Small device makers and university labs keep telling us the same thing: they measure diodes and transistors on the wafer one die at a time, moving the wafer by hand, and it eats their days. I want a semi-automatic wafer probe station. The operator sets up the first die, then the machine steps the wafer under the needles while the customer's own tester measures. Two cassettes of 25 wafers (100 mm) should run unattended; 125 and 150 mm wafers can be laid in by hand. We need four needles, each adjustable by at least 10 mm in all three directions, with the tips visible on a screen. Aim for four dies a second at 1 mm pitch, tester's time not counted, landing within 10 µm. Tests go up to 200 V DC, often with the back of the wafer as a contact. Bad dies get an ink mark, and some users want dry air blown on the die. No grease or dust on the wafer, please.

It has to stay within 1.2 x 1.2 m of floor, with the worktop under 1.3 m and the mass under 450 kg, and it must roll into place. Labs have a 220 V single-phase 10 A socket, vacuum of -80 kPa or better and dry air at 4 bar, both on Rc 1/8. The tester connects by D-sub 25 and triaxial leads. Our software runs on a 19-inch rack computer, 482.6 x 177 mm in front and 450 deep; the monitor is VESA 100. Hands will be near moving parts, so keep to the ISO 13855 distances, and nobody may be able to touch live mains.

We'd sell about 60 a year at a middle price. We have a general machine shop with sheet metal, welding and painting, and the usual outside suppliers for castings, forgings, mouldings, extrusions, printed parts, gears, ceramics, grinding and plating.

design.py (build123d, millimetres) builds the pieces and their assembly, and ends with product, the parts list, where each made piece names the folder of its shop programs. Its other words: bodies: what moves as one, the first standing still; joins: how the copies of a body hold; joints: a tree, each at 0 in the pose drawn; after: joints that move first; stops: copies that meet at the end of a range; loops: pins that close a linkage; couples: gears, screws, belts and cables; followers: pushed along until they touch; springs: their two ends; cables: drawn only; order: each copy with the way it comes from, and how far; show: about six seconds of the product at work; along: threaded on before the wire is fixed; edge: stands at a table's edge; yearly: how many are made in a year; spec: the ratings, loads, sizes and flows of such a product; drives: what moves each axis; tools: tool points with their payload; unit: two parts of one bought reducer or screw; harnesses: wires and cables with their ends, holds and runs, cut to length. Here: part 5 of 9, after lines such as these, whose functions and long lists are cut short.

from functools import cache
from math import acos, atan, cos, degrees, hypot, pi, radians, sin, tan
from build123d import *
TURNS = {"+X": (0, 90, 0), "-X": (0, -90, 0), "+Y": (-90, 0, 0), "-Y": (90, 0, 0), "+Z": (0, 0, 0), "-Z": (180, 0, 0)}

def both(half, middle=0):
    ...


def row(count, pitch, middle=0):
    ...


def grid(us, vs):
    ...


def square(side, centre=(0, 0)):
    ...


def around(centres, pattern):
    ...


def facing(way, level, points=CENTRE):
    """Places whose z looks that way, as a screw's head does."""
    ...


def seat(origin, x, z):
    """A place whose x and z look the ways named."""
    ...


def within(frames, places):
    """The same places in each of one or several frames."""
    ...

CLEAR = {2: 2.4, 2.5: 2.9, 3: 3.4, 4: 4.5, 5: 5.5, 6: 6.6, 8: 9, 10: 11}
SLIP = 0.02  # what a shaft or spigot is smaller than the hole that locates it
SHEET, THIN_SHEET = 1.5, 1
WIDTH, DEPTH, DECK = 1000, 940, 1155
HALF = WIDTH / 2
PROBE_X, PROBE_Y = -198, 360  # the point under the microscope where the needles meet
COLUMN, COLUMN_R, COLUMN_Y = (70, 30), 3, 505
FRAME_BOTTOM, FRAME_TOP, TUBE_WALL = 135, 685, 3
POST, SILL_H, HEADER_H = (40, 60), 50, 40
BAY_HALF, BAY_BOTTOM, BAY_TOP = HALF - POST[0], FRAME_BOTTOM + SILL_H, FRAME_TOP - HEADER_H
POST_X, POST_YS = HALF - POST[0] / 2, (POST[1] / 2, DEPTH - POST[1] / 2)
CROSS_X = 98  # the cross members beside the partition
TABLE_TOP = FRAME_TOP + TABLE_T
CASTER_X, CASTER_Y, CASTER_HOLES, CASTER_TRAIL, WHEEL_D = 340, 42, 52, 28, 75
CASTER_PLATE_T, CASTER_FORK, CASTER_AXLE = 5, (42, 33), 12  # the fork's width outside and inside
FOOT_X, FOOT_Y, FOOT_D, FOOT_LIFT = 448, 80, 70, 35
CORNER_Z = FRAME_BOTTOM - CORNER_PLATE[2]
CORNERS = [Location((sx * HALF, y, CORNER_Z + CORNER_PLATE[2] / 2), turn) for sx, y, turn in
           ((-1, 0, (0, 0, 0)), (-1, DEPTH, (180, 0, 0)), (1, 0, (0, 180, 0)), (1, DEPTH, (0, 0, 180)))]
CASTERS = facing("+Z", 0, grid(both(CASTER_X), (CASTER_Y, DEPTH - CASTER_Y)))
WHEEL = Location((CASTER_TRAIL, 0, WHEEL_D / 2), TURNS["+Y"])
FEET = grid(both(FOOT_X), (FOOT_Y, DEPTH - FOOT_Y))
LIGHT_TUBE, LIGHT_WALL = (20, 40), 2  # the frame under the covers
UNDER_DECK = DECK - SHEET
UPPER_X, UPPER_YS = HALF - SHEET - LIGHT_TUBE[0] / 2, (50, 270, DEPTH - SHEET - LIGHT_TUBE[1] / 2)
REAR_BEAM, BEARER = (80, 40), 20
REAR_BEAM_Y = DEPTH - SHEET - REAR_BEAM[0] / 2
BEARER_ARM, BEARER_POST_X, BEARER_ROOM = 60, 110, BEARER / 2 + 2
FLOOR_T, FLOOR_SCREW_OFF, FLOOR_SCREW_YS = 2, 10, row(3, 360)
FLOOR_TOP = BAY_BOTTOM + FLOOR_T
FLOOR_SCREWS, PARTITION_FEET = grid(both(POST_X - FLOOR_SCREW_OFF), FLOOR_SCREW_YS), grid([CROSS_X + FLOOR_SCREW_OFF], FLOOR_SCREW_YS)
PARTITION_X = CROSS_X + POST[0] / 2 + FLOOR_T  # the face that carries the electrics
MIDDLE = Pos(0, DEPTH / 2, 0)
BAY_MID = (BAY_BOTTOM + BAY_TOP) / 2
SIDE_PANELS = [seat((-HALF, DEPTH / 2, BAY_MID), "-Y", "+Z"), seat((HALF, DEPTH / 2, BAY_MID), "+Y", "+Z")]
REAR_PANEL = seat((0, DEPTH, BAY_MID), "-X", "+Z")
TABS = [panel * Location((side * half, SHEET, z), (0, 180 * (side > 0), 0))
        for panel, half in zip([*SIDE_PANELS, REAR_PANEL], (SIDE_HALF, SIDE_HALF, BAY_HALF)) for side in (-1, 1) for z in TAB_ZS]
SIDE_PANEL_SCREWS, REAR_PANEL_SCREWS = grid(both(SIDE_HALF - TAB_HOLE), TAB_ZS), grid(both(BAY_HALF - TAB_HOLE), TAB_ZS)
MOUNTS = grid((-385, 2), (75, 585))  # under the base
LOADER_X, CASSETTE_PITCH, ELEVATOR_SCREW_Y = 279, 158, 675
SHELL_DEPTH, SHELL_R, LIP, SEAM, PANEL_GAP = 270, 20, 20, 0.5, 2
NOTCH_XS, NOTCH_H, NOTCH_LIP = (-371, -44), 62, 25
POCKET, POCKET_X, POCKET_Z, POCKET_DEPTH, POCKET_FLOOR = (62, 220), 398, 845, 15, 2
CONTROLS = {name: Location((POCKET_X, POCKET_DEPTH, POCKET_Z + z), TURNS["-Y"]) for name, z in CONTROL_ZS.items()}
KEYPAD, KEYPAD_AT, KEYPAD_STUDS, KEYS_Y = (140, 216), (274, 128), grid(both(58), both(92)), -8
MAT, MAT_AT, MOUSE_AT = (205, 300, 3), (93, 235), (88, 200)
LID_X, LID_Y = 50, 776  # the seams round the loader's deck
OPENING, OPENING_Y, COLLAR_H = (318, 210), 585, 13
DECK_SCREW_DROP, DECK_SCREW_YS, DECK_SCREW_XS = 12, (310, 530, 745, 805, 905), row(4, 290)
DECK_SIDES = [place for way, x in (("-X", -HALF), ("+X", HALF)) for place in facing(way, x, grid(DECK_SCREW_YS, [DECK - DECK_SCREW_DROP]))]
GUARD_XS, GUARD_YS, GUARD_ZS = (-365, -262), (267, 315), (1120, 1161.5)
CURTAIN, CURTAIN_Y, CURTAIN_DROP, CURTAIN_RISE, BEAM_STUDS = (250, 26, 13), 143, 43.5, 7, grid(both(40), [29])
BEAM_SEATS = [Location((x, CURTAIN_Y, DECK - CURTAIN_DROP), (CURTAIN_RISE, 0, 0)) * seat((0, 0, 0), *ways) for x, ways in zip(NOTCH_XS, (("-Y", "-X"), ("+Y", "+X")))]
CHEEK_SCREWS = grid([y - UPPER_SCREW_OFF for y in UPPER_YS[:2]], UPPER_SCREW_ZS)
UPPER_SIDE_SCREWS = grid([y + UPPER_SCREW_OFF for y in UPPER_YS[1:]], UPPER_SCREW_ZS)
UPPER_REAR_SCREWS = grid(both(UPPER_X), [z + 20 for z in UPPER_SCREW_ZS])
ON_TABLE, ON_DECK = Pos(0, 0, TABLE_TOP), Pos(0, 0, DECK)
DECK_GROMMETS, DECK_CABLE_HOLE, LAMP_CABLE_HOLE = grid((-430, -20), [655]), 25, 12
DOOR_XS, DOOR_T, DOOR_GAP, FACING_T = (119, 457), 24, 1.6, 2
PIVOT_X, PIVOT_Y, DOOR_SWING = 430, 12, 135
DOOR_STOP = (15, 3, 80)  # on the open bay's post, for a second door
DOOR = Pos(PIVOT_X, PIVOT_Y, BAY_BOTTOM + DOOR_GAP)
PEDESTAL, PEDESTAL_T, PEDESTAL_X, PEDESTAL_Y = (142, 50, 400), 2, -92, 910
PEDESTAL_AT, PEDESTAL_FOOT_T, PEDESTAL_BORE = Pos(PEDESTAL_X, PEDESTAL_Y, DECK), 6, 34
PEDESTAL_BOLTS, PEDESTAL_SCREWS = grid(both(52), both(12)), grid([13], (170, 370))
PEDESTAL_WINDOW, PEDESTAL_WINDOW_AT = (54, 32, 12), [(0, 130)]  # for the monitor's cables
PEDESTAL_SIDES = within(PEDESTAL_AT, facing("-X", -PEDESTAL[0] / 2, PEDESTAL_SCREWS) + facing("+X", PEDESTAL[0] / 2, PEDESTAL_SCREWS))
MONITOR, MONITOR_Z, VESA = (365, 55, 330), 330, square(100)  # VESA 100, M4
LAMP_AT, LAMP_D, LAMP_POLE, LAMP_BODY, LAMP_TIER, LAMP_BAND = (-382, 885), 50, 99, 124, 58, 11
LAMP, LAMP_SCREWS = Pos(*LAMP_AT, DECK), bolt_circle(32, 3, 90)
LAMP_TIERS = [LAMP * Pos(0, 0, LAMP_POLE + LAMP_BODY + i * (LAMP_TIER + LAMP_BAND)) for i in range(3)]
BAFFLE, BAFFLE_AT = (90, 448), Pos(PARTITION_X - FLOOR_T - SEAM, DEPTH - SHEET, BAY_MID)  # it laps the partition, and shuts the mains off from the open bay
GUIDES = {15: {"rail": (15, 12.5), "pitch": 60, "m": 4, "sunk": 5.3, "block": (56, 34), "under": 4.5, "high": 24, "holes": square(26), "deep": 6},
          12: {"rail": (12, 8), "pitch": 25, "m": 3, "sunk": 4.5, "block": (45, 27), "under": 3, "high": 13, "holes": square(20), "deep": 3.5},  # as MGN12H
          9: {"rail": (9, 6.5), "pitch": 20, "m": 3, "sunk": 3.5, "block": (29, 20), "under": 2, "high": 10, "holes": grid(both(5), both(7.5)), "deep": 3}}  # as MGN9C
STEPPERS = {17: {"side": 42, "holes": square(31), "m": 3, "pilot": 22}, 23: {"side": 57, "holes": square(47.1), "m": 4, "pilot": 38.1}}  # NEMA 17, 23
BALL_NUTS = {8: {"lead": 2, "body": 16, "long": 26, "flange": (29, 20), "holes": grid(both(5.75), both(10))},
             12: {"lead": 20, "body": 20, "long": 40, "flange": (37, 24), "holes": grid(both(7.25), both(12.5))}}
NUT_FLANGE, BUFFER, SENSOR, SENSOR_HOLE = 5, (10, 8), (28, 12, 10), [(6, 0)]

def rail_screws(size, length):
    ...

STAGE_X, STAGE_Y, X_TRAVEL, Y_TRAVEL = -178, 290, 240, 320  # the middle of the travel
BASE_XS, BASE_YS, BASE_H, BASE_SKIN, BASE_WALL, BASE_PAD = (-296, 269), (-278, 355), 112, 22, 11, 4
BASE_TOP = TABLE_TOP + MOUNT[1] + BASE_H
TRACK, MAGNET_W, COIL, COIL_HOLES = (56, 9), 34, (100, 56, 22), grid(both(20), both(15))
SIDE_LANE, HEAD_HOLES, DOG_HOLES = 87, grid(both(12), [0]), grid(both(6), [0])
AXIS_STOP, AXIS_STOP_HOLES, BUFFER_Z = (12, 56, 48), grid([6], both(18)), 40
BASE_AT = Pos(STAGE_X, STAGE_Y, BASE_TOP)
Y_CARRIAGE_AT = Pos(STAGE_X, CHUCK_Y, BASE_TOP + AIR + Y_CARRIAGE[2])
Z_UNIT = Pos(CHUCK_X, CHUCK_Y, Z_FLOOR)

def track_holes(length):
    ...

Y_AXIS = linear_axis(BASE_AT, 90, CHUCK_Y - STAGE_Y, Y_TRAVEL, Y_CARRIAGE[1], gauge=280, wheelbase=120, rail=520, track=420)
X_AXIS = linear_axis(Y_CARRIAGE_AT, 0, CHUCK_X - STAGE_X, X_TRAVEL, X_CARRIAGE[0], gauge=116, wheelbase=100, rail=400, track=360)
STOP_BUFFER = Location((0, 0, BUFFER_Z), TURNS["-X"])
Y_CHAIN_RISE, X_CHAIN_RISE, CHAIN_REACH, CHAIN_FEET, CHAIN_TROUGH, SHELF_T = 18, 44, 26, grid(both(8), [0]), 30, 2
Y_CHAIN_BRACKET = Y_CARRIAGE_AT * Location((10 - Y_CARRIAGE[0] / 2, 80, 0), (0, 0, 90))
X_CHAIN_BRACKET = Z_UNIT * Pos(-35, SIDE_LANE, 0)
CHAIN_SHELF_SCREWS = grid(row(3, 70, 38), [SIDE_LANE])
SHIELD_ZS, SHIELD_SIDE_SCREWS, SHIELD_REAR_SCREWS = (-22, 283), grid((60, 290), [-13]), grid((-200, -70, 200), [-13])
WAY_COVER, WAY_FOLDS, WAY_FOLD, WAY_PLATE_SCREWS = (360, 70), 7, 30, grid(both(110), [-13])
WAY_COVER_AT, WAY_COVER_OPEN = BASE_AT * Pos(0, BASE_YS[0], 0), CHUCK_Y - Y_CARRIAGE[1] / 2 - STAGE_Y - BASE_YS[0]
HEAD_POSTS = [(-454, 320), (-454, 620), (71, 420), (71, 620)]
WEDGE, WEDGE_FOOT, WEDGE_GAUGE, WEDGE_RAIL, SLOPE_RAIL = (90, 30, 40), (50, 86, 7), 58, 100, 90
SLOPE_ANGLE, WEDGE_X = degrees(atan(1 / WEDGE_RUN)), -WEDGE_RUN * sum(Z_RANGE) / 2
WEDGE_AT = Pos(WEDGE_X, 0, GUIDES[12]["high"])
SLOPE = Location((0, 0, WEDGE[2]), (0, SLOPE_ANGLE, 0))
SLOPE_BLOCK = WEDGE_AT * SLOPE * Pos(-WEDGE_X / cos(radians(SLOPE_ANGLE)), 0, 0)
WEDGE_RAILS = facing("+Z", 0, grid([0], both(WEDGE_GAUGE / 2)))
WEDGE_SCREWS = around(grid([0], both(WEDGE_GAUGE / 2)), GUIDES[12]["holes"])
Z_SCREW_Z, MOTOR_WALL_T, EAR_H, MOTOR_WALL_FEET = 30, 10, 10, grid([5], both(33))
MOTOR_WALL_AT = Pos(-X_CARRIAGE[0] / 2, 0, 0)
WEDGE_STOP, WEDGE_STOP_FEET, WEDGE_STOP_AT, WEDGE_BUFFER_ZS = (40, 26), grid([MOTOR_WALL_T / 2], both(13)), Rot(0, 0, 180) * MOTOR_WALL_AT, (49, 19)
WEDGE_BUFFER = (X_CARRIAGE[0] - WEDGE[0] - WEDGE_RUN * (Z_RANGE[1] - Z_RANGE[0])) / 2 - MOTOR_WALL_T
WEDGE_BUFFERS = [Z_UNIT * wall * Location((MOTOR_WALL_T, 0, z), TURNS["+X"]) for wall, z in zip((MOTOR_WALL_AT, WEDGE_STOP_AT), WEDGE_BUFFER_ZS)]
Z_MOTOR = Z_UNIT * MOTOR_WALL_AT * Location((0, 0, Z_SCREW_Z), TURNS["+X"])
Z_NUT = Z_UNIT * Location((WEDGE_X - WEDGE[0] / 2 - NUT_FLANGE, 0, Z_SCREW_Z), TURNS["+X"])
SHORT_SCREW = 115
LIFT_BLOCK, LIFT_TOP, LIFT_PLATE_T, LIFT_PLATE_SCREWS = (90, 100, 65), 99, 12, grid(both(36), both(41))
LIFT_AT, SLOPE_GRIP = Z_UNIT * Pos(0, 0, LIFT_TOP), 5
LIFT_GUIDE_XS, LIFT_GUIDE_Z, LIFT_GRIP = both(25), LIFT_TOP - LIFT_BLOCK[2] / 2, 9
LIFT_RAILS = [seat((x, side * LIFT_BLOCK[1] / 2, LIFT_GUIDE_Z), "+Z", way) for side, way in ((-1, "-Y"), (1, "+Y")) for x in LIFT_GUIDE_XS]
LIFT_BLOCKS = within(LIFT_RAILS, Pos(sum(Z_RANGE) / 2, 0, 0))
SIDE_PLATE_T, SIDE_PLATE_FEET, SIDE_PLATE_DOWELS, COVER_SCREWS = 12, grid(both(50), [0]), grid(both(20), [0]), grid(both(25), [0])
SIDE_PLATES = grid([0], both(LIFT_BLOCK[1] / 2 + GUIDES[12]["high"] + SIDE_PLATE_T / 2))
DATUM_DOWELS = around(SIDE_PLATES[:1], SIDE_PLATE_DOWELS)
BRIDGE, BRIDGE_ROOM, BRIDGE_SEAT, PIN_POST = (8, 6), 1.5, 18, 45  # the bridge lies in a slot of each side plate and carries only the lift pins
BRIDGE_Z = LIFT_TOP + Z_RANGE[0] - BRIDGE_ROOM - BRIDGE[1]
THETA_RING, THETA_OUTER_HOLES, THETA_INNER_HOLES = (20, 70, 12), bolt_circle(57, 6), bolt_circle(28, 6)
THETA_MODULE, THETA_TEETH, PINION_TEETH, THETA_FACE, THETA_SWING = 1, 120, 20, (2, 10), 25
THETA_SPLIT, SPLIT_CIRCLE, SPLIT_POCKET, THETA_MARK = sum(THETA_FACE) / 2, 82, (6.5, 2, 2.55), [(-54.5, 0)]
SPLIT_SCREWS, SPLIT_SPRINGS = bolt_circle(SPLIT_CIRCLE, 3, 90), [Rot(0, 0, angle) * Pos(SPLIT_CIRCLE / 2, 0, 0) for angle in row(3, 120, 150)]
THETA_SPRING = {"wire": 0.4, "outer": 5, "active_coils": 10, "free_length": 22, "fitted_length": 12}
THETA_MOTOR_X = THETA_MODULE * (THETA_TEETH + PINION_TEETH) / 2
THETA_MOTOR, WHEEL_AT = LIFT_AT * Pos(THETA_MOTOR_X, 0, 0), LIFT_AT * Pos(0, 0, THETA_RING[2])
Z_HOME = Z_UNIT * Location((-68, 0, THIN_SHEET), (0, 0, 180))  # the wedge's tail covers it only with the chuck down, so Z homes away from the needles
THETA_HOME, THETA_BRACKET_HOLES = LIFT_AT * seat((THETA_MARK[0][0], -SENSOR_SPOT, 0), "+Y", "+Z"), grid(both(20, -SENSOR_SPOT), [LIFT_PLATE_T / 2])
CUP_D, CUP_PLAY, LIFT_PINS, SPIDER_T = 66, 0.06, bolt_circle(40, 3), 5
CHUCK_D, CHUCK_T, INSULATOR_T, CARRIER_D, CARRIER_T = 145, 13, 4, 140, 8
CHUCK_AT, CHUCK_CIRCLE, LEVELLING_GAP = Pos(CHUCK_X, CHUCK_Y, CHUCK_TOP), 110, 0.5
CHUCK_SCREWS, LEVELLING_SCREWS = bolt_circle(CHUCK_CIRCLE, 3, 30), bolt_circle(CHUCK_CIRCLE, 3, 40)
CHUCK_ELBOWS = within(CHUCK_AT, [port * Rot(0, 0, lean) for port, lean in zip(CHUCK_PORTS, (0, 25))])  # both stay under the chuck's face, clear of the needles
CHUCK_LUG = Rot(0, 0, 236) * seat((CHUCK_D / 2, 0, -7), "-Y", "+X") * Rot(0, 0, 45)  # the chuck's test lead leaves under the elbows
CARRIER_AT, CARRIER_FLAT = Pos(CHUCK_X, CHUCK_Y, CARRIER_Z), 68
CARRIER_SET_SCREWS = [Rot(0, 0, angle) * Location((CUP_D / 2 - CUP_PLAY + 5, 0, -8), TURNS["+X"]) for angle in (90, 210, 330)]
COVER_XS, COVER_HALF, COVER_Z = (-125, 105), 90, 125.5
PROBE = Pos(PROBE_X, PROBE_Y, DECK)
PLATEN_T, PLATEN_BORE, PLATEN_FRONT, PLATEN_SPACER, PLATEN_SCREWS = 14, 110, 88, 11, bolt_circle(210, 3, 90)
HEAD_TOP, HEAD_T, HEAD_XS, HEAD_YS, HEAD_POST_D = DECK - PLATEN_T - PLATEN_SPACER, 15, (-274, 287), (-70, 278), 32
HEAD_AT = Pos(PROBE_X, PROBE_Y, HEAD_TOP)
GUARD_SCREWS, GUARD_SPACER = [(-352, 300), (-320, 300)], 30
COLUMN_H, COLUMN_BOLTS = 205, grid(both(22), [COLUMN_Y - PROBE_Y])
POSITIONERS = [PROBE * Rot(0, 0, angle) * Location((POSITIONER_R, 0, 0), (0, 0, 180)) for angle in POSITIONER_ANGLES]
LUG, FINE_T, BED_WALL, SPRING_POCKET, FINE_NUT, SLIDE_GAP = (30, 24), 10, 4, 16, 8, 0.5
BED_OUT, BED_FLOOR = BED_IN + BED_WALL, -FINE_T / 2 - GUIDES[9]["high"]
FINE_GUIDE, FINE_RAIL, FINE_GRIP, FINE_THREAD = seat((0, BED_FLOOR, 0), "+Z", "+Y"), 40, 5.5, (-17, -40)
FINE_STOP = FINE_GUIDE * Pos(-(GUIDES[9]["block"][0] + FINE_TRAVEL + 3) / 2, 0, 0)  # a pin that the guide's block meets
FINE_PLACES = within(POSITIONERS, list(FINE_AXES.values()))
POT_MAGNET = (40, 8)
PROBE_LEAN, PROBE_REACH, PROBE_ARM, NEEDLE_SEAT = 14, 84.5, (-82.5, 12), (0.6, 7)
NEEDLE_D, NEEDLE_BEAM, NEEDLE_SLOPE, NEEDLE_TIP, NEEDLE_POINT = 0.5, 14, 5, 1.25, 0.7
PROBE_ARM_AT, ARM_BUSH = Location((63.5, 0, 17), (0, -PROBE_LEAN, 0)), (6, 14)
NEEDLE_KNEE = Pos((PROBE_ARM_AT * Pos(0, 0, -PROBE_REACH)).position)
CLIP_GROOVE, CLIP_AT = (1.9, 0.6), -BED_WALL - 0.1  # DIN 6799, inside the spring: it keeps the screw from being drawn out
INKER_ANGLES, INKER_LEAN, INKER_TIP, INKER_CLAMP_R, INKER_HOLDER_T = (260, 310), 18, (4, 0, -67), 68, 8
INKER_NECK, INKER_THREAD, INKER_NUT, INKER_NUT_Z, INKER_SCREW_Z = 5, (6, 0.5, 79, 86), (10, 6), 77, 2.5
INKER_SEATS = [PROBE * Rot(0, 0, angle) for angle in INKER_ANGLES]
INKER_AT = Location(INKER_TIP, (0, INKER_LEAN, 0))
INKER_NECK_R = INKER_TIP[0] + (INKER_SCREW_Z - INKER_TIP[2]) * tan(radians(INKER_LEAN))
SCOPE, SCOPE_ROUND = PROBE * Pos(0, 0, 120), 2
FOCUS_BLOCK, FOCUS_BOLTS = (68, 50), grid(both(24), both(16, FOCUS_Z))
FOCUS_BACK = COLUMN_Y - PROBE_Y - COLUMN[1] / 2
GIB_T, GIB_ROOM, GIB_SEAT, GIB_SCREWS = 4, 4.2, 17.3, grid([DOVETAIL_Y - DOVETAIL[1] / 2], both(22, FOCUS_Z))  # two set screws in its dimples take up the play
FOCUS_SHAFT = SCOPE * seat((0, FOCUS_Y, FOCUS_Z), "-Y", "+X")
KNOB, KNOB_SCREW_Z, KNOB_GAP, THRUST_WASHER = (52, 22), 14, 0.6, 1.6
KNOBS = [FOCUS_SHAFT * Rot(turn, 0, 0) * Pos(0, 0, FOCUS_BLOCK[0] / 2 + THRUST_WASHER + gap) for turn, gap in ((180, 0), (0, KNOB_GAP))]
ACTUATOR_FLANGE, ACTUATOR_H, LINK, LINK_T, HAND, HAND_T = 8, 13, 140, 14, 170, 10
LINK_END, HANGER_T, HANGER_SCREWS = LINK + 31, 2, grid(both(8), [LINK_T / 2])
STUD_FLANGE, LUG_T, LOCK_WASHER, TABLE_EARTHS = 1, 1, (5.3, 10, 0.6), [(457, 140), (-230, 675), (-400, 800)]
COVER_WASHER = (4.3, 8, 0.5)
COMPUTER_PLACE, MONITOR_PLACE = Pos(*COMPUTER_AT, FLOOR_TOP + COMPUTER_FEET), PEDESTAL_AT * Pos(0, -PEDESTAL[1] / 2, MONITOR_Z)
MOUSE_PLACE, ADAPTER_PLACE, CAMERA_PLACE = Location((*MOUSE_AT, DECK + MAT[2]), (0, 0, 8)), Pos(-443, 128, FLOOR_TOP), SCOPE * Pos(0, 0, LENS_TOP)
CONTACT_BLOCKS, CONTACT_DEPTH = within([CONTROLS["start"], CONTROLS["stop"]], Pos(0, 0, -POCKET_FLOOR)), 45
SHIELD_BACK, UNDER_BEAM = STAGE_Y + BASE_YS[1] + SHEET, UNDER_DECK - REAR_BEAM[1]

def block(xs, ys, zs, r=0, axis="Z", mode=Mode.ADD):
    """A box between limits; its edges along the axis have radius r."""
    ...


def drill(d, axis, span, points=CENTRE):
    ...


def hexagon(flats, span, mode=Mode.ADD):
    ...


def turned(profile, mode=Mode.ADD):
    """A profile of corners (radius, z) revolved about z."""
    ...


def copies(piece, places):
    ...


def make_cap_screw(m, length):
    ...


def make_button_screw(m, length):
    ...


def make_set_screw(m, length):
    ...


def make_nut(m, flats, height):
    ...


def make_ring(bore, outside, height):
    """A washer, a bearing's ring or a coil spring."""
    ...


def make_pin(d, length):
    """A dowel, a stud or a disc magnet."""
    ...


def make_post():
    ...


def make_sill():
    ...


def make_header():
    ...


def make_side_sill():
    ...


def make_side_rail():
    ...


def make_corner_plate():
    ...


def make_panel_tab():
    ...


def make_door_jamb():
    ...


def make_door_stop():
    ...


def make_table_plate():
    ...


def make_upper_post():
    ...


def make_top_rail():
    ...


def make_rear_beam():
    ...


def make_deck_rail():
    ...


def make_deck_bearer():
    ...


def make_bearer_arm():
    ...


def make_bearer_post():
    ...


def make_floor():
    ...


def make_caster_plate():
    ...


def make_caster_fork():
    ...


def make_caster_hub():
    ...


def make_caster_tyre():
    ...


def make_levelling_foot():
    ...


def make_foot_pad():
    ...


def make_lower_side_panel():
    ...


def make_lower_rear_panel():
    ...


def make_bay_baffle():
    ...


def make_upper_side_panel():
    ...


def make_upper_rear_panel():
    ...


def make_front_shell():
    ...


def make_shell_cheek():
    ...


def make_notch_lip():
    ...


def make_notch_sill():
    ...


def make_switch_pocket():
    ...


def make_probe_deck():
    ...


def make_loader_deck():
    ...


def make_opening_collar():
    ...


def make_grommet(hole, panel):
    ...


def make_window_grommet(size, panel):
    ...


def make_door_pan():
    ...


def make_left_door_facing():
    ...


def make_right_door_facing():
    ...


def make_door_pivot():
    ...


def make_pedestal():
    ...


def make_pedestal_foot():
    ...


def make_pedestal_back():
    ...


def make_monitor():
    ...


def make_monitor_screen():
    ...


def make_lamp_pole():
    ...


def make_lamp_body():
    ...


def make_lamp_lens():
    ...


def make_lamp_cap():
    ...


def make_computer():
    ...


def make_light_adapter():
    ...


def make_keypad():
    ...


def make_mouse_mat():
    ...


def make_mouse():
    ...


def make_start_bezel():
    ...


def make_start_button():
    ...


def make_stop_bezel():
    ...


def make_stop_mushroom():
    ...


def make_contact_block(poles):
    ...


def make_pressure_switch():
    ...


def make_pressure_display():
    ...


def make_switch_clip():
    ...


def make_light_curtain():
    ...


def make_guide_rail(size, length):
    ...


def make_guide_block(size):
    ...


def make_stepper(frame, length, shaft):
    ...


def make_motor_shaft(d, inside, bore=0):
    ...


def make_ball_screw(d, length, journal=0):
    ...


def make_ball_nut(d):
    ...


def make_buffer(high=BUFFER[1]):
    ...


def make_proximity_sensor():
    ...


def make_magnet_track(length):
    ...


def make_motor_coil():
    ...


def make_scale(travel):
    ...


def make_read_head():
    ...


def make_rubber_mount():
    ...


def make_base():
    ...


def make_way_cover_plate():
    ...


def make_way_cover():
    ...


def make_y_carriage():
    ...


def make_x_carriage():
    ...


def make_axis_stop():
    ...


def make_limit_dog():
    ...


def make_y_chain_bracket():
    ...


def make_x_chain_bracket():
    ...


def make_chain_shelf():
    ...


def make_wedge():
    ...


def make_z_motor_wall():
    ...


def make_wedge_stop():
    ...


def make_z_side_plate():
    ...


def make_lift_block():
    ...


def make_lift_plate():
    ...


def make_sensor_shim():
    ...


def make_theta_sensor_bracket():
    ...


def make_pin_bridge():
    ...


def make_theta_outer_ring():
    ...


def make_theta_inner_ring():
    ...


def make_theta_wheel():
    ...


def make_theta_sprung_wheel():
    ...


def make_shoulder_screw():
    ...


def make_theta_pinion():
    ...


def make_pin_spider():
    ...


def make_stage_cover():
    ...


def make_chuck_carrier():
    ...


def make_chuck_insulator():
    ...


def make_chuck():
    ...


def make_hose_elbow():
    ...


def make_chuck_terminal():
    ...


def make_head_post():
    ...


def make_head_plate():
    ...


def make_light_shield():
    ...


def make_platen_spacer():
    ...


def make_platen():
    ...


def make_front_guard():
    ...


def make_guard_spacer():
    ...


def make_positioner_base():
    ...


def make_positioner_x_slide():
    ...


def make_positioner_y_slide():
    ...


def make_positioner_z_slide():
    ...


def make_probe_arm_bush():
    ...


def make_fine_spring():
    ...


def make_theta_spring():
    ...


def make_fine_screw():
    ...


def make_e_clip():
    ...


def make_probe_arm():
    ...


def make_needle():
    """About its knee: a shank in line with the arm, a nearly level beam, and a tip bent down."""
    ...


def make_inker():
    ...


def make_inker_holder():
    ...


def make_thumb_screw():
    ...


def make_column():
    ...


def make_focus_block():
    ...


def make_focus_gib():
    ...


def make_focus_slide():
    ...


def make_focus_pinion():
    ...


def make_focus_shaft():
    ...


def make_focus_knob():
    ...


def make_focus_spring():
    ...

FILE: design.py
def make_cable_hanger():
    span = (LINK_END, LINK_END + HANGER_T)
    with BuildPart() as hanger:
        block(span, both(13), (-100, LINK_T), r=3, axis="X")
        drill(CLEAR[3], "X", span, HANGER_SCREWS)
    return hanger.part


def make_test_socket():
    with BuildPart() as socket:
        turned([(0, -19), (4.8, -19), (4.8, -8), (6.35, -8), (6.35, 0), (4.8, 0), (4.8, 15), (0, 15)])
        hexagon(16, (0, 3))
        with Locations(*[Rot(0, 0, angle) * Location((4.8, 0, 11), TURNS["+X"]) for angle in row(3, 120)]):
            Cylinder(1, 1.6)  # bayonet lugs
    return socket.part

if __name__ == "__main__":
    assembly = Compound(children=[
        # Frame
        *copies(make_post(), [Location((x, y, FRAME_BOTTOM), (0, 0, 180 * (y > DEPTH / 2))) for x, y in grid(both(POST_X), POST_YS)]),  # Post
        *copies(make_sill(), facing("+Z", FRAME_BOTTOM + SILL_H / 2, grid([0], POST_YS))),  # Sill
        *copies(make_header(), facing("+Z", FRAME_TOP - HEADER_H / 2, grid([0], POST_YS))),  # Header
        *copies(make_side_sill(), [Location((x, DEPTH / 2, FRAME_BOTTOM + SILL_H / 2), (0, 0, 180 * (x == POST_X))) for x in (*both(POST_X), CROSS_X)]),  # Side sill
        *copies(make_side_rail(), [Location((x, DEPTH / 2, FRAME_TOP - HEADER_H / 2), (0, 0, 180 * (x == POST_X))) for x in (*both(POST_X), CROSS_X)]),  # Side rail
        *copies(make_corner_plate(), CORNERS),  # Corner plate
        *copies(make_panel_tab(), TABS),  # Panel tab
        Pos(PARTITION_X - FLOOR_T, 0, BAY_MID) * make_door_jamb(),  # Door jamb-1
        Pos(DOOR_STOP[0] / 2 - BAY_HALF, POST[1] - 2 * DOOR_STOP[1], BAY_TOP) * make_door_stop(),  # Door stop-1
        ON_TABLE * make_table_plate(),  # Table plate-1
        *copies(make_upper_post(), facing("+Z", TABLE_TOP, grid(both(UPPER_X), UPPER_YS))),  # Upper post
        *copies(make_top_rail(), facing("+Z", UNDER_DECK - LIGHT_TUBE[1] / 2, grid(both(UPPER_X), [0]))),  # Top rail
        Pos(0, REAR_BEAM_Y, UNDER_DECK - REAR_BEAM[1] / 2) * make_rear_beam(),  # Rear beam-1
        Pos(0, LID_Y, UNDER_DECK - BEARER / 2) * make_deck_rail(),  # Deck rail-1
        Pos(LID_X, LID_Y, UNDER_DECK - BEARER / 2) * make_deck_bearer(),  # Deck bearer-1
        *copies(make_bearer_arm(), facing("+Z", UNDER_DECK - BEARER / 2, zip(both((BEARER + BEARER_ARM) / 2, LID_X), (SHELL_DEPTH - 16, UPPER_YS[0])))),  # Bearer arm
        Pos(BEARER_POST_X, UPPER_YS[0], TABLE_TOP) * make_bearer_post(),  # Bearer post-1
        MIDDLE * Pos(0, 0, BAY_BOTTOM) * make_floor(),  # Floor-1
        *copies(make_button_screw(4, 8), within(MIDDLE, facing("+Z", FLOOR_TOP, FLOOR_SCREWS))),  # Floor screw
        *copies(make_caster_plate(), CASTERS),  # Caster plate
        *copies(make_caster_fork(), CASTERS),  # Caster fork
        *copies(make_caster_hub(), within(CASTERS, WHEEL)),  # Caster hub
        *copies(make_caster_tyre(), within(CASTERS, WHEEL)),  # Caster tyre
        *copies(make_cap_screw(6, 12), within(CASTERS, facing("-Z", CORNER_Z - CASTER_PLATE_T, square(CASTER_HOLES)))),  # Caster screw
        *copies(make_levelling_foot(), facing("+Z", FOOT_LIFT, FEET)),  # Levelling foot
        *copies(make_foot_pad(), facing("+Z", FOOT_LIFT, FEET)),  # Foot pad
        *copies(make_nut(16, 24, 8), facing("-Z", CORNER_Z, FEET)),  # Foot nut
        # Covers
        *copies(make_lower_side_panel(), SIDE_PANELS),  # Lower side panel
        *copies(make_button_screw(4, 8), within(SIDE_PANELS, facing("-Y", 0, SIDE_PANEL_SCREWS))),  # Panel screw
        REAR_PANEL * make_lower_rear_panel(),  # Lower rear panel-1
        BAFFLE_AT * make_bay_baffle(),  # Bay baffle-1
        *copies(make_button_screw(4, 8), within(REAR_PANEL, facing("-Y", 0, REAR_PANEL_SCREWS))),  # Panel screw
        *copies(make_upper_side_panel(), facing("+Z", TABLE_TOP, grid(both(HALF - SHEET / 2), [0]))),  # Upper side panel
        *copies(make_button_screw(4, 8), within(ON_TABLE, facing("-X", -HALF, UPPER_SIDE_SCREWS) + facing("+X", HALF, UPPER_SIDE_SCREWS))),  # Panel screw
        Pos(0, DEPTH, TABLE_TOP) * make_upper_rear_panel(),  # Upper rear panel-1
        *copies(make_button_screw(4, 8), within(ON_TABLE, facing("+Y", DEPTH, UPPER_REAR_SCREWS))),  # Panel screw
        ON_TABLE * make_front_shell(),  # Front shell-1
        *copies(make_shell_cheek(), facing("+Z", TABLE_TOP, grid(both(HALF - SHEET / 2), [0]))),  # Shell cheek
        *copies(make_button_screw(4, 8), within(ON_TABLE, facing("-X", -HALF, CHEEK_SCREWS) + facing("+X", HALF, CHEEK_SCREWS))),  # Shell screw
        *copies(make_notch_lip(), facing("+Z", DECK, [(NOTCH_XS[0] + SHEET / 2, 0), (NOTCH_XS[1] - SHEET / 2, 0)])),  # Notch lip
        Pos(sum(NOTCH_XS) / 2, 0, DECK - NOTCH_H) * make_notch_sill(),  # Notch sill-1
        Pos(POCKET_X, 0, POCKET_Z) * make_switch_pocket(),  # Switch pocket-1
        ON_DECK * make_probe_deck(),  # Probe deck-1
        ON_DECK * make_loader_deck(),  # Loader deck-1
        *copies(make_opening_collar(), [Location((LOADER_X, OPENING_Y, UNDER_DECK), (0, 0, turn)) for turn in (0, 180)]),  # Opening collar
        *copies(make_ring(*COVER_WASHER), DECK_SIDES),  # Cover lock washer
        *copies(make_button_screw(4, 8), within(DECK_SIDES, Pos(0, 0, COVER_WASHER[2]))),  # Panel screw
        *copies(make_button_screw(4, 8), facing("+Y", DEPTH, grid(DECK_SCREW_XS, [DECK - DECK_SCREW_DROP]))),  # Panel screw
        *copies(make_grommet(DECK_CABLE_HOLE, SHEET), facing("+Z", DECK, DECK_GROMMETS)),  # Deck grommet
        facing("-Z", UNDER_DECK - REAR_BEAM[1], [LAMP_AT])[0] * make_grommet(LAMP_CABLE_HOLE, TUBE_WALL),  # Beam grommet-1
        DOOR * make_door_pan(),  # Door pan-1
        DOOR * make_left_door_facing(),  # Left door facing-1
        DOOR * make_right_door_facing(),  # Right door facing-1
        *copies(make_door_pivot(), facing("+Z", BAY_BOTTOM, [(PIVOT_X, PIVOT_Y)]) + facing("-Z", BAY_TOP, [(PIVOT_X, PIVOT_Y)])),  # Door pivot
        *copies(make_ring(6.4, 12, DOOR_GAP), facing("+Z", BAY_BOTTOM, [(PIVOT_X, PIVOT_Y)]) + facing("-Z", BAY_TOP, [(PIVOT_X, PIVOT_Y)])),  # Door washer
        # Monitor, lamp, computer and controls
        PEDESTAL_AT * make_pedestal(),  # Pedestal-1
        PEDESTAL_AT * make_pedestal_foot(),  # Pedestal foot-1
        PEDESTAL_AT * make_pedestal_back(),  # Pedestal back-1
        *copies(make_cap_screw(5, 14), within(PEDESTAL_AT, facing("+Z", PEDESTAL_FOOT_T + LOCK_WASHER[2], PEDESTAL_BOLTS))),  # Pedestal bolt
        *copies(make_ring(*COVER_WASHER), PEDESTAL_SIDES),  # Cover lock washer
        *copies(make_button_screw(4, 8), within(PEDESTAL_SIDES, Pos(0, 0, COVER_WASHER[2]))),  # Pedestal screw
        PEDESTAL_AT * Pos(0, 0, PEDESTAL_FOOT_T) * make_grommet(PEDESTAL_BORE, PEDESTAL_FOOT_T + SHEET + TUBE_WALL),  # Foot grommet-1
        Location((PEDESTAL_X, PEDESTAL_Y, UNDER_BEAM), TURNS["-Z"]) * make_grommet(PEDESTAL_BORE, TUBE_WALL),  # Cord grommet-1
        *copies(make_window_grommet(PEDESTAL_WINDOW, PEDESTAL_T), within(PEDESTAL_AT, facing("+Y", PEDESTAL[1] / 2, PEDESTAL_WINDOW_AT))),  # Pedestal grommet
        MONITOR_PLACE * make_monitor(),  # Monitor-1
        MONITOR_PLACE * make_monitor_screen(),  # Monitor screen-1
        *copies(make_button_screw(4, 10), within(PEDESTAL_AT * Pos(0, 0, MONITOR_Z), facing("+Y", PEDESTAL_T - PEDESTAL[1] / 2, VESA))),  # Monitor screw
        LAMP * make_lamp_pole(),  # Lamp pole-1
        LAMP * Pos(0, 0, LAMP_POLE) * make_lamp_body(),  # Lamp body-1
        LAMP_TIERS[0] * make_lamp_lens(),  # Green lens-1
        LAMP_TIERS[1] * make_lamp_lens(),  # Amber lens-1
        LAMP_TIERS[2] * make_lamp_lens(),  # Red lens-1
        *copies(make_pin(LAMP_D, LAMP_BAND), within(LAMP_TIERS[:2], Pos(0, 0, LAMP_TIER))),  # Lamp coupling
        LAMP_TIERS[2] * Pos(0, 0, LAMP_TIER) * make_lamp_cap(),  # Lamp cap-1
        *copies(make_button_screw(4, 12), within(LAMP, facing("+Z", 4, LAMP_SCREWS))),  # Lamp screw
        COMPUTER_PLACE * make_computer(),  # Computer-1
        ADAPTER_PLACE * make_light_adapter(),  # Light adapter-1
        Pos(*KEYPAD_AT, DECK) * make_keypad(),  # Keypad-1
        *copies(make_nut(3, 5.5, 2.4), facing("-Z", UNDER_DECK, around([KEYPAD_AT], KEYPAD_STUDS))),  # Keypad nut
        Pos(*MAT_AT, DECK) * make_mouse_mat(),  # Mouse mat-1
        MOUSE_PLACE * make_mouse(),  # Mouse-1
        CONTROLS["start"] * make_start_bezel(),  # Start bezel-1
        CONTROLS["start"] * make_start_button(),  # Start button-1
        CONTROLS["stop"] * make_ring(22.3, 60, 1),  # Stop plate-1
        CONTROLS["stop"] * Pos(0, 0, 1) * make_stop_bezel(),  # Stop bezel-1
        CONTROLS["stop"] * Pos(0, 0, 1) * make_stop_mushroom(),  # Stop mushroom-1
        CONTACT_BLOCKS[0] * make_contact_block(1),  # Contact block-1
        CONTACT_BLOCKS[1] * make_contact_block(2),  # Stop contact block-1
        CONTROLS["switch"] * make_pressure_switch(),  # Pressure switch-1
        CONTROLS["switch"] * make_pressure_display(),  # Pressure display-1
        CONTROLS["switch"] * Pos(0, 0, -POCKET_FLOOR) * make_switch_clip(),  # Switch clip-1
        *copies(make_light_curtain(), BEAM_SEATS),  # Beam sensor
        *copies(make_pin(3, 10), within(BEAM_SEATS, facing("+Z", -SHEET, BEAM_STUDS))),  # Beam stud
        *copies(make_nut(3, 5.5, 2.4), within(BEAM_SEATS, facing("+Z", 3, BEAM_STUDS))),  # Beam nut
        # Base and Y axis
        *copies(make_rubber_mount(), facing("+Z", TABLE_TOP, MOUNTS)),  # Rubber mount
        BASE_AT * make_base(),  # Base-1
        *copies(make_cap_screw(8, 80), facing("+Z", BASE_TOP - BASE_H + 72, MOUNTS)),  # Base bolt
        *copies(make_guide_rail(15, Y_AXIS["rail"]), Y_AXIS["rails"]),  # Y rail
        *copies(make_cap_screw(4, 16), within(Y_AXIS["rails"], rail_screws(15, Y_AXIS["rail"]))),  # Y rail screw
        Y_AXIS["magnets"] * make_magnet_track(Y_AXIS["track"]),  # Y magnet track-1
        *copies(make_cap_screw(4, 12), within(Y_AXIS["magnets"], facing("+Z", 5, track_holes(Y_AXIS["track"])))),  # Y track screw
        Y_AXIS["scale"] * make_scale(Y_TRAVEL),  # Y scale-1
        *copies(make_axis_stop(), Y_AXIS["stops"] + X_AXIS["stops"]),  # Axis stop
        *copies(make_cap_screw(5, 50), within(Y_AXIS["stops"] + X_AXIS["stops"], facing("+Z", AXIS_STOP[2] - 6, AXIS_STOP_HOLES))),  # Axis stop screw
        *copies(make_buffer(), within(Y_AXIS["stops"] + X_AXIS["stops"], STOP_BUFFER)),  # Axis buffer
        *copies(make_proximity_sensor(), Y_AXIS["sensors"] + X_AXIS["sensors"]),  # Limit sensor
        *copies(make_cap_screw(3, 12), within(Y_AXIS["sensors"] + X_AXIS["sensors"], facing("+Z", 6, SENSOR_HOLE))),  # Limit sensor screw
        *copies(make_guide_block(15), Y_AXIS["blocks"]),  # Y block
        Y_AXIS["coil"] * make_motor_coil(),  # Y coil-1
        *copies(make_read_head(), [Y_AXIS["head"], X_AXIS["head"]]),  # Read head
        *copies(make_limit_dog(), [Y_AXIS["dog"], X_AXIS["dog"]]),  # Limit dog
        Y_CARRIAGE_AT * make_y_carriage(),  # Y carriage-1
        *copies(make_cap_screw(4, 25), within(Y_AXIS["blocks"], facing("+Z", GUIDES[15]["high"] + 20, GUIDES[15]["holes"]))),  # Y block screw
        *copies(make_cap_screw(4, 20), within(Y_AXIS["coil"], facing("+Z", 15, COIL_HOLES))),  # Y coil screw
        *copies(make_cap_screw(3, 20), within(Y_AXIS["head"], facing("+Z", 15, HEAD_HOLES)) + within(Y_AXIS["dog"], facing("+Z", 15, DOG_HOLES))),  # Y head screw
        WAY_COVER_AT * make_way_cover_plate(),  # Way cover plate-1
        *copies(make_button_screw(4, 8), within(WAY_COVER_AT, facing("-Y", -SHEET, WAY_PLATE_SCREWS))),  # Panel screw
        WAY_COVER_AT * make_way_cover(),  # Way cover bellows-1
        Y_CHAIN_BRACKET * make_y_chain_bracket(),  # Y chain bracket-1
        X_CHAIN_BRACKET * make_x_chain_bracket(),  # X chain bracket-1
        *copies(make_button_screw(4, 10), within([Y_CHAIN_BRACKET, X_CHAIN_BRACKET], facing("+Z", SHEET, CHAIN_FEET))),  # Chain bracket screw
        Y_CARRIAGE_AT * make_chain_shelf(),  # Chain shelf-1
        *copies(make_button_screw(4, 10), within(Y_CARRIAGE_AT, facing("+Z", 2, CHAIN_SHELF_SCREWS))),  # Chain bracket screw
        # X axis
        *copies(make_guide_rail(15, X_AXIS["rail"]), X_AXIS["rails"]),  # X rail
        *copies(make_cap_screw(4, 16), within(X_AXIS["rails"], rail_screws(15, X_AXIS["rail"]))),  # X rail screw
        X_AXIS["magnets"] * make_magnet_track(X_AXIS["track"]),  # X magnet track-1
        *copies(make_cap_screw(4, 12), within(X_AXIS["magnets"], facing("+Z", 5, track_holes(X_AXIS["track"])))),  # X track screw
        X_AXIS["scale"] * make_scale(X_TRAVEL),  # X scale-1
        *copies(make_guide_block(15), X_AXIS["blocks"]),  # X block
        X_AXIS["coil"] * make_motor_coil(),  # X coil-1
        Z_UNIT * make_x_carriage(),  # X carriage-1
        *copies(make_cap_screw(4, 16), within(X_AXIS["blocks"], facing("+Z", GUIDES[15]["high"] + 11, GUIDES[15]["holes"]))),  # X carriage screw
        *copies(make_cap_screw(4, 16), within(X_AXIS["coil"], facing("+Z", 11, COIL_HOLES))),  # X carriage screw
        *copies(make_cap_screw(3, 16), within(X_AXIS["head"], facing("+Z", 11, HEAD_HOLES)) + within(X_AXIS["dog"], facing("+Z", 11, DOG_HOLES))),  # X head screw
        # Z axis
        *copies(make_guide_rail(12, WEDGE_RAIL), within(Z_UNIT, WEDGE_RAILS)),  # Wedge rail
        *copies(make_cap_screw(3, 10), within(within(Z_UNIT, WEDGE_RAILS), rail_screws(12, WEDGE_RAIL))),  # Wedge rail screw
        Z_HOME * make_proximity_sensor(),  # Z home sensor-1
        Z_HOME * make_sensor_shim(),  # Sensor shim-1
        *copies(make_cap_screw(3, 12), within(Z_HOME, facing("+Z", 6, SENSOR_HOLE))),  # Limit sensor screw
        *copies(make_guide_block(12), within(Z_UNIT * Pos(WEDGE_X, 0, 0), WEDGE_RAILS)),  # Wedge block
        Z_UNIT * WEDGE_AT * make_wedge(),  # Wedge-1
        *copies(make_cap_screw(3, 10), within(Z_UNIT * WEDGE_AT, facing("+Z", WEDGE_FOOT[2], WEDGE_SCREWS))),  # Wedge screw
        Z_UNIT * WEDGE_AT * SLOPE * make_guide_rail(12, SLOPE_RAIL),  # Slope rail-1
        *copies(make_cap_screw(3, 8), within(Z_UNIT * WEDGE_AT * SLOPE, rail_screws(12, SLOPE_RAIL))),  # Slope rail screw
        Z_UNIT * MOTOR_WALL_AT * make_z_motor_wall(),  # Z motor wall-1
        *copies(make_cap_screw(4, 20), within(Z_UNIT * MOTOR_WALL_AT, facing("+Z", EAR_H, MOTOR_WALL_FEET))),  # Z wall screw
        Z_UNIT * WEDGE_STOP_AT * make_wedge_stop(),  # Wedge stop-1
        *copies(make_cap_screw(5, 35), within(Z_UNIT * WEDGE_STOP_AT, facing("+Z", WEDGE_STOP[1], WEDGE_STOP_FEET))),  # Wedge stop screw
        *copies(make_buffer(WEDGE_BUFFER), WEDGE_BUFFERS),  # Wedge buffer
        Z_MOTOR * make_stepper(17, 48, 8),  # Z motor-1
        Z_MOTOR * make_ball_screw(8, SHORT_SCREW),  # Z ball screw-1
        Z_NUT * make_ball_nut(8),  # Z ball nut-1
        *copies(make_cap_screw(3, 14), within(Z_MOTOR, facing("+Z", MOTOR_WALL_T, STEPPERS[17]["holes"]))),  # Z motor screw
        *copies(make_cap_screw(3, 10), within(Z_NUT, facing("-Z", 0, BALL_NUTS[8]["holes"]))),  # Z nut screw
        Z_UNIT * SLOPE_BLOCK * make_guide_block(12),  # Slope block-1
        *copies(make_cap_screw(3, 8), within(Z_UNIT * SLOPE_BLOCK, facing("+Z", GUIDES[12]["high"] + SLOPE_GRIP, GUIDES[12]["holes"]))),  # Slope block screw
        LIFT_AT * make_lift_block(),  # Lift block-1
        *copies(make_guide_rail(12, LIFT_BLOCK[2]), within(Z_UNIT, LIFT_RAILS)),  # Lift rail
        *copies(make_cap_screw(3, 10), within(within(Z_UNIT, LIFT_RAILS), rail_screws(12, LIFT_BLOCK[2]))),  # Lift rail screw
        *copies(make_guide_block(12), within(Z_UNIT, LIFT_BLOCKS)),  # Lift guide block
        *copies(make_z_side_plate(), within(Z_UNIT, [seat((*at, 0), x, "+Z") for at, x in zip(SIDE_PLATES, ("-X", "+X"))])),  # Z side plate
        *copies(make_pin(5, 16), within(Z_UNIT, facing("+Z", -8, DATUM_DOWELS))),  # Side plate dowel
        *copies(make_cap_screw(4, 20), within(Z_UNIT, facing("+Z", EAR_H, around(SIDE_PLATES, SIDE_PLATE_FEET)))),  # Z wall screw
        *copies(make_cap_screw(3, 12), within(within(Z_UNIT, LIFT_BLOCKS), facing("+Z", GUIDES[12]["high"] + LIFT_GRIP, GUIDES[12]["holes"]))),  # Lift guide screw
        Z_UNIT * Pos(0, 0, BRIDGE_Z) * make_pin_bridge(),  # Pin bridge-1
        *copies(make_cap_screw(3, 12), within(Z_UNIT, facing("+Z", BRIDGE_Z + BRIDGE[1], SIDE_PLATES))),  # Bridge screw
        Z_UNIT * Pos(0, 0, BRIDGE_Z) * make_pin(5, PIN_POST),  # Pin post-1
        # Theta and chuck
        LIFT_AT * make_lift_plate(),  # Lift plate-1
        *copies(make_cap_screw(4, 16), within(LIFT_AT, facing("+Z", LIFT_PLATE_T - 4.5, LIFT_PLATE_SCREWS))),  # Lift plate screw
        LIFT_AT * make_theta_outer_ring(),  # Theta outer ring-1
        LIFT_AT * make_theta_inner_ring(),  # Theta inner ring-1
        *copies(make_cap_screw(3, 16), within(LIFT_AT, facing("+Z", THETA_RING[2] - 3.5, THETA_OUTER_HOLES))),  # Theta ring screw
        THETA_MOTOR * make_stepper(17, 34, 5),  # Theta motor-1
        THETA_MOTOR * make_motor_shaft(5, 34),  # Theta shaft-1
        *copies(make_cap_screw(3, 12), within(THETA_MOTOR, facing("+Z", LIFT_PLATE_T - 4, STEPPERS[17]["holes"]))),  # Theta motor screw
        WHEEL_AT * Pos(THETA_MOTOR_X, 0, 0) * make_theta_pinion(),  # Theta pinion-1
        WHEEL_AT * Location((THETA_MOTOR_X + 7, 0, -3), TURNS["+X"]) * make_set_screw(3, 5),  # Theta pinion screw-1
        THETA_HOME * make_proximity_sensor(),  # Theta home sensor-1
        *copies(make_cap_screw(3, 8), within(THETA_HOME, facing("+Z", 6, SENSOR_HOLE))),  # Theta sensor screw
        LIFT_AT * make_theta_sensor_bracket(),  # Theta sensor bracket-1
        *copies(make_button_screw(3, 8), within(LIFT_AT, facing("-X", -LIFT_BLOCK[0] / 2 - SHEET, THETA_BRACKET_HOLES))),  # Fixing screw
        *copies(make_button_screw(4, 6), within(WHEEL_AT, facing("-Z", THETA_FACE[0], THETA_MARK))),  # Theta mark screw
        WHEEL_AT * make_theta_wheel(),  # Theta wheel-1
        *copies(make_cap_screw(3, 12), within(WHEEL_AT, facing("+Z", THETA_FACE[1] - 3.5, THETA_INNER_HOLES))),  # Theta wheel screw
        WHEEL_AT * make_theta_sprung_wheel(),  # Theta sprung wheel-1
        *copies(make_theta_spring(), within(within(WHEEL_AT, SPLIT_SPRINGS), facing("+Y", -THETA_SPRING["fitted_length"] / 2, [(0, THETA_SPLIT)]))),  # Theta spring
        *copies(make_shoulder_screw(), within(WHEEL_AT, facing("+Z", THETA_SPLIT, SPLIT_SCREWS))),  # Sprung wheel screw
        Z_UNIT * Pos(0, 0, BRIDGE_Z + PIN_POST) * make_pin_spider(),  # Pin spider-1
        *copies(make_pin(3, 40), within(CHUCK_AT, facing("-Z", -2, LIFT_PINS))),  # Lift pin
        Z_UNIT * Pos(0, 0, COVER_Z) * make_stage_cover(),  # Stage cover-1
        *copies(make_button_screw(4, 10), within(Z_UNIT, facing("+Z", COVER_Z + SHEET, around(SIDE_PLATES, COVER_SCREWS)))),  # Stage cover screw
        CARRIER_AT * make_chuck_carrier(),  # Chuck carrier-1
        *copies(make_set_screw(4, 6), within(CARRIER_AT, CARRIER_SET_SCREWS)),  # Carrier screw
        *copies(make_set_screw(3, 8), within(CARRIER_AT, facing("-Z", LEVELLING_GAP, LEVELLING_SCREWS))),  # Levelling screw
        CARRIER_AT * Pos(0, 0, CARRIER_T + LEVELLING_GAP) * make_chuck_insulator(),  # Chuck insulator-1
        CHUCK_AT * make_chuck(),  # Chuck-1
        *copies(make_cap_screw(4, 16), within(CARRIER_AT, facing("-Z", 2, CHUCK_SCREWS))),  # Chuck screw
        *copies(make_hose_elbow(), CHUCK_ELBOWS),  # Chuck elbow
        CARRIER_AT * Location((0, -CARRIER_FLAT, CARRIER_T / 2), TURNS["-Y"]) * make_chuck_terminal(),  # Chuck terminal-1
        CARRIER_AT * Location((0, -CARRIER_FLAT - 7, CARRIER_T / 2), TURNS["-Y"]) * make_cap_screw(3, 12),  # Chuck terminal screw-1
        CHUCK_AT * CHUCK_LUG * Pos(0, 0, LUG_T) * make_cap_screw(3, 6),  # Chuck lead screw-1
        # Head plate and platen
        *copies(make_head_post(), facing("+Z", BASE_TOP, HEAD_POSTS)),  # Head post
        HEAD_AT * make_head_plate(),  # Head plate-1
        *copies(make_cap_screw(8, 20), facing("+Z", HEAD_TOP - 8.5, HEAD_POSTS)),  # Head bolt
        BASE_AT * make_light_shield(),  # Light shield-1
        *copies(make_button_screw(4, 8), within(BASE_AT, facing("-X", BASE_XS[0] - SHEET, SHIELD_SIDE_SCREWS) + facing("+Y", BASE_YS[1] + SHEET, SHIELD_REAR_SCREWS))),  # Shield screw
        *copies(make_platen_spacer(), within(HEAD_AT, facing("+Z", 0, PLATEN_SCREWS))),  # Platen spacer

        PROBE * make_platen(),  # Platen-1
        *copies(make_cap_screw(5, 30), within(PROBE, facing("+Z", -5.5, PLATEN_SCREWS))),  # Platen screw
        *copies(make_guard_spacer(), facing("+Z", HEAD_TOP, GUARD_SCREWS)),  # Guard spacer
        Pos(GUARD_XS[0], GUARD_YS[0], GUARD_ZS[1]) * make_front_guard(),  # Front guard-1
        *copies(make_cap_screw(4, 8), facing("+Z", GUARD_ZS[1], GUARD_SCREWS)),  # Guard screw
        # Positioners and inkers
        *copies(make_positioner_base(), POSITIONERS),  # Positioner base
        *copies(make_pin(*POT_MAGNET), POSITIONERS),  # Positioner magnet
        *copies(make_positioner_x_slide(), POSITIONERS),  # Positioner x slide
        *copies(make_positioner_y_slide(), POSITIONERS),  # Positioner y slide
        *copies(make_positioner_z_slide(), POSITIONERS),  # Positioner z slide
        *copies(make_guide_rail(9, FINE_RAIL), within(FINE_PLACES, FINE_GUIDE)),  # Fine rail
        *copies(make_cap_screw(3, 8), within(within(FINE_PLACES, FINE_GUIDE), rail_screws(9, FINE_RAIL))),  # Fine guide screw
        *copies(make_guide_block(9), within(FINE_PLACES, FINE_GUIDE)),  # Fine block
        *copies(make_cap_screw(3, 8), within(within(FINE_PLACES, FINE_GUIDE), facing("+Z", GUIDES[9]["high"] + FINE_GRIP, GUIDES[9]["holes"]))),  # Fine guide screw
        *copies(make_pin(3, 12), within(FINE_PLACES, FINE_STOP * Pos(0, 0, -4))),  # Fine stop pin
        *copies(make_fine_screw(), within(FINE_PLACES, Pos(0, 0, BED_OUT))),  # Fine screw
        *copies(make_e_clip(), within(FINE_PLACES, Pos(0, 0, BED_OUT + CLIP_AT - 0.55))),  # Fine screw clip
        *copies(make_fine_spring(), within(FINE_PLACES, Pos(0, 0, LUG[0] / 2 - SPRING_POCKET))),  # Fine spring
        *copies(make_probe_arm(), within(POSITIONERS, PROBE_ARM_AT)),  # Probe arm
        *copies(make_probe_arm_bush(), within(POSITIONERS, PROBE_ARM_AT)),  # Probe arm bush
        *copies(make_set_screw(3, 5), within(POSITIONERS, PROBE_ARM_AT * Location((0, 7 - SLIP, 0), TURNS["+Y"]))),  # Probe arm screw
        *copies(make_needle(), within(POSITIONERS, NEEDLE_KNEE)),  # Needle
        *copies(make_set_screw(2, 3), within(POSITIONERS, PROBE_ARM_AT * Location((-3 - NEEDLE_D / 2, 0, PROBE_ARM[0] + 4.5), TURNS["-X"]))),  # Needle screw
        *copies(make_inker_holder(), INKER_SEATS),  # Inker holder
        *copies(make_inker(), within(INKER_SEATS, INKER_AT)),  # Inker
        *copies(make_ring(INKER_THREAD[0], *INKER_NUT), within(INKER_SEATS, INKER_AT * Pos(0, 0, INKER_NUT_Z))),  # Inker nut
        *copies(make_set_screw(3, 4), within(INKER_SEATS, Location((INKER_NECK_R, SLIP - INKER_NECK / 2 - 4, INKER_SCREW_Z), TURNS["-Y"]))),  # Inker screw
        *copies(make_thumb_screw(), within(INKER_SEATS, Pos(INKER_CLAMP_R, 0, INKER_HOLDER_T))),  # Thumb screw
        # Microscope
        Pos(PROBE_X, COLUMN_Y, HEAD_TOP) * make_column(),  # Column-1
        *copies(make_cap_screw(8, 25), within(HEAD_AT, facing("-Z", 8.5 - HEAD_T, COLUMN_BOLTS))),  # Column bolt
        SCOPE * make_focus_block(),  # Focus block-1
        SCOPE * make_focus_gib(),  # Focus gib-1
        *copies(make_set_screw(3, 10), within(SCOPE, facing("+X", GIB_SEAT + 10, GIB_SCREWS))),  # Gib screw
        *copies(make_cap_screw(5, 30), within(SCOPE, facing("+Y", FOCUS_BACK + COLUMN[1] - 8, FOCUS_BOLTS))),  # Focus bolt
        FOCUS_SHAFT * make_focus_shaft(),  # Focus shaft-1
        FOCUS_SHAFT * make_focus_pinion(),  # Focus pinion-1
        FOCUS_SHAFT * Location((5.5, 0, 8.5), TURNS["+X"]) * make_set_screw(3, 3),  # Focus pinion screw-1
        *copies(make_ring(6.4, 18, THRUST_WASHER), within(FOCUS_SHAFT, facing("-Z", -FOCUS_BLOCK[0] / 2) + facing("+Z", FOCUS_BLOCK[0] / 2))),  # Focus washer
        KNOBS[1] * Pos(0, 0, -KNOB_GAP) * make_ring(6.4, 12, THRUST_WASHER),  # Friction washer-1
        KNOBS[1] * Pos(0, 0, THRUST_WASHER - KNOB_GAP) * make_focus_spring(),  # Focus spring-1
        *copies(make_focus_knob(), KNOBS),  # Focus knob
        *copies(make_set_screw(4, 10), within(KNOBS, Location((12.5, 0, KNOB_SCREW_Z), TURNS["+X"]))),  # Knob screw
        SCOPE * make_focus_slide(),  # Focus slide-1
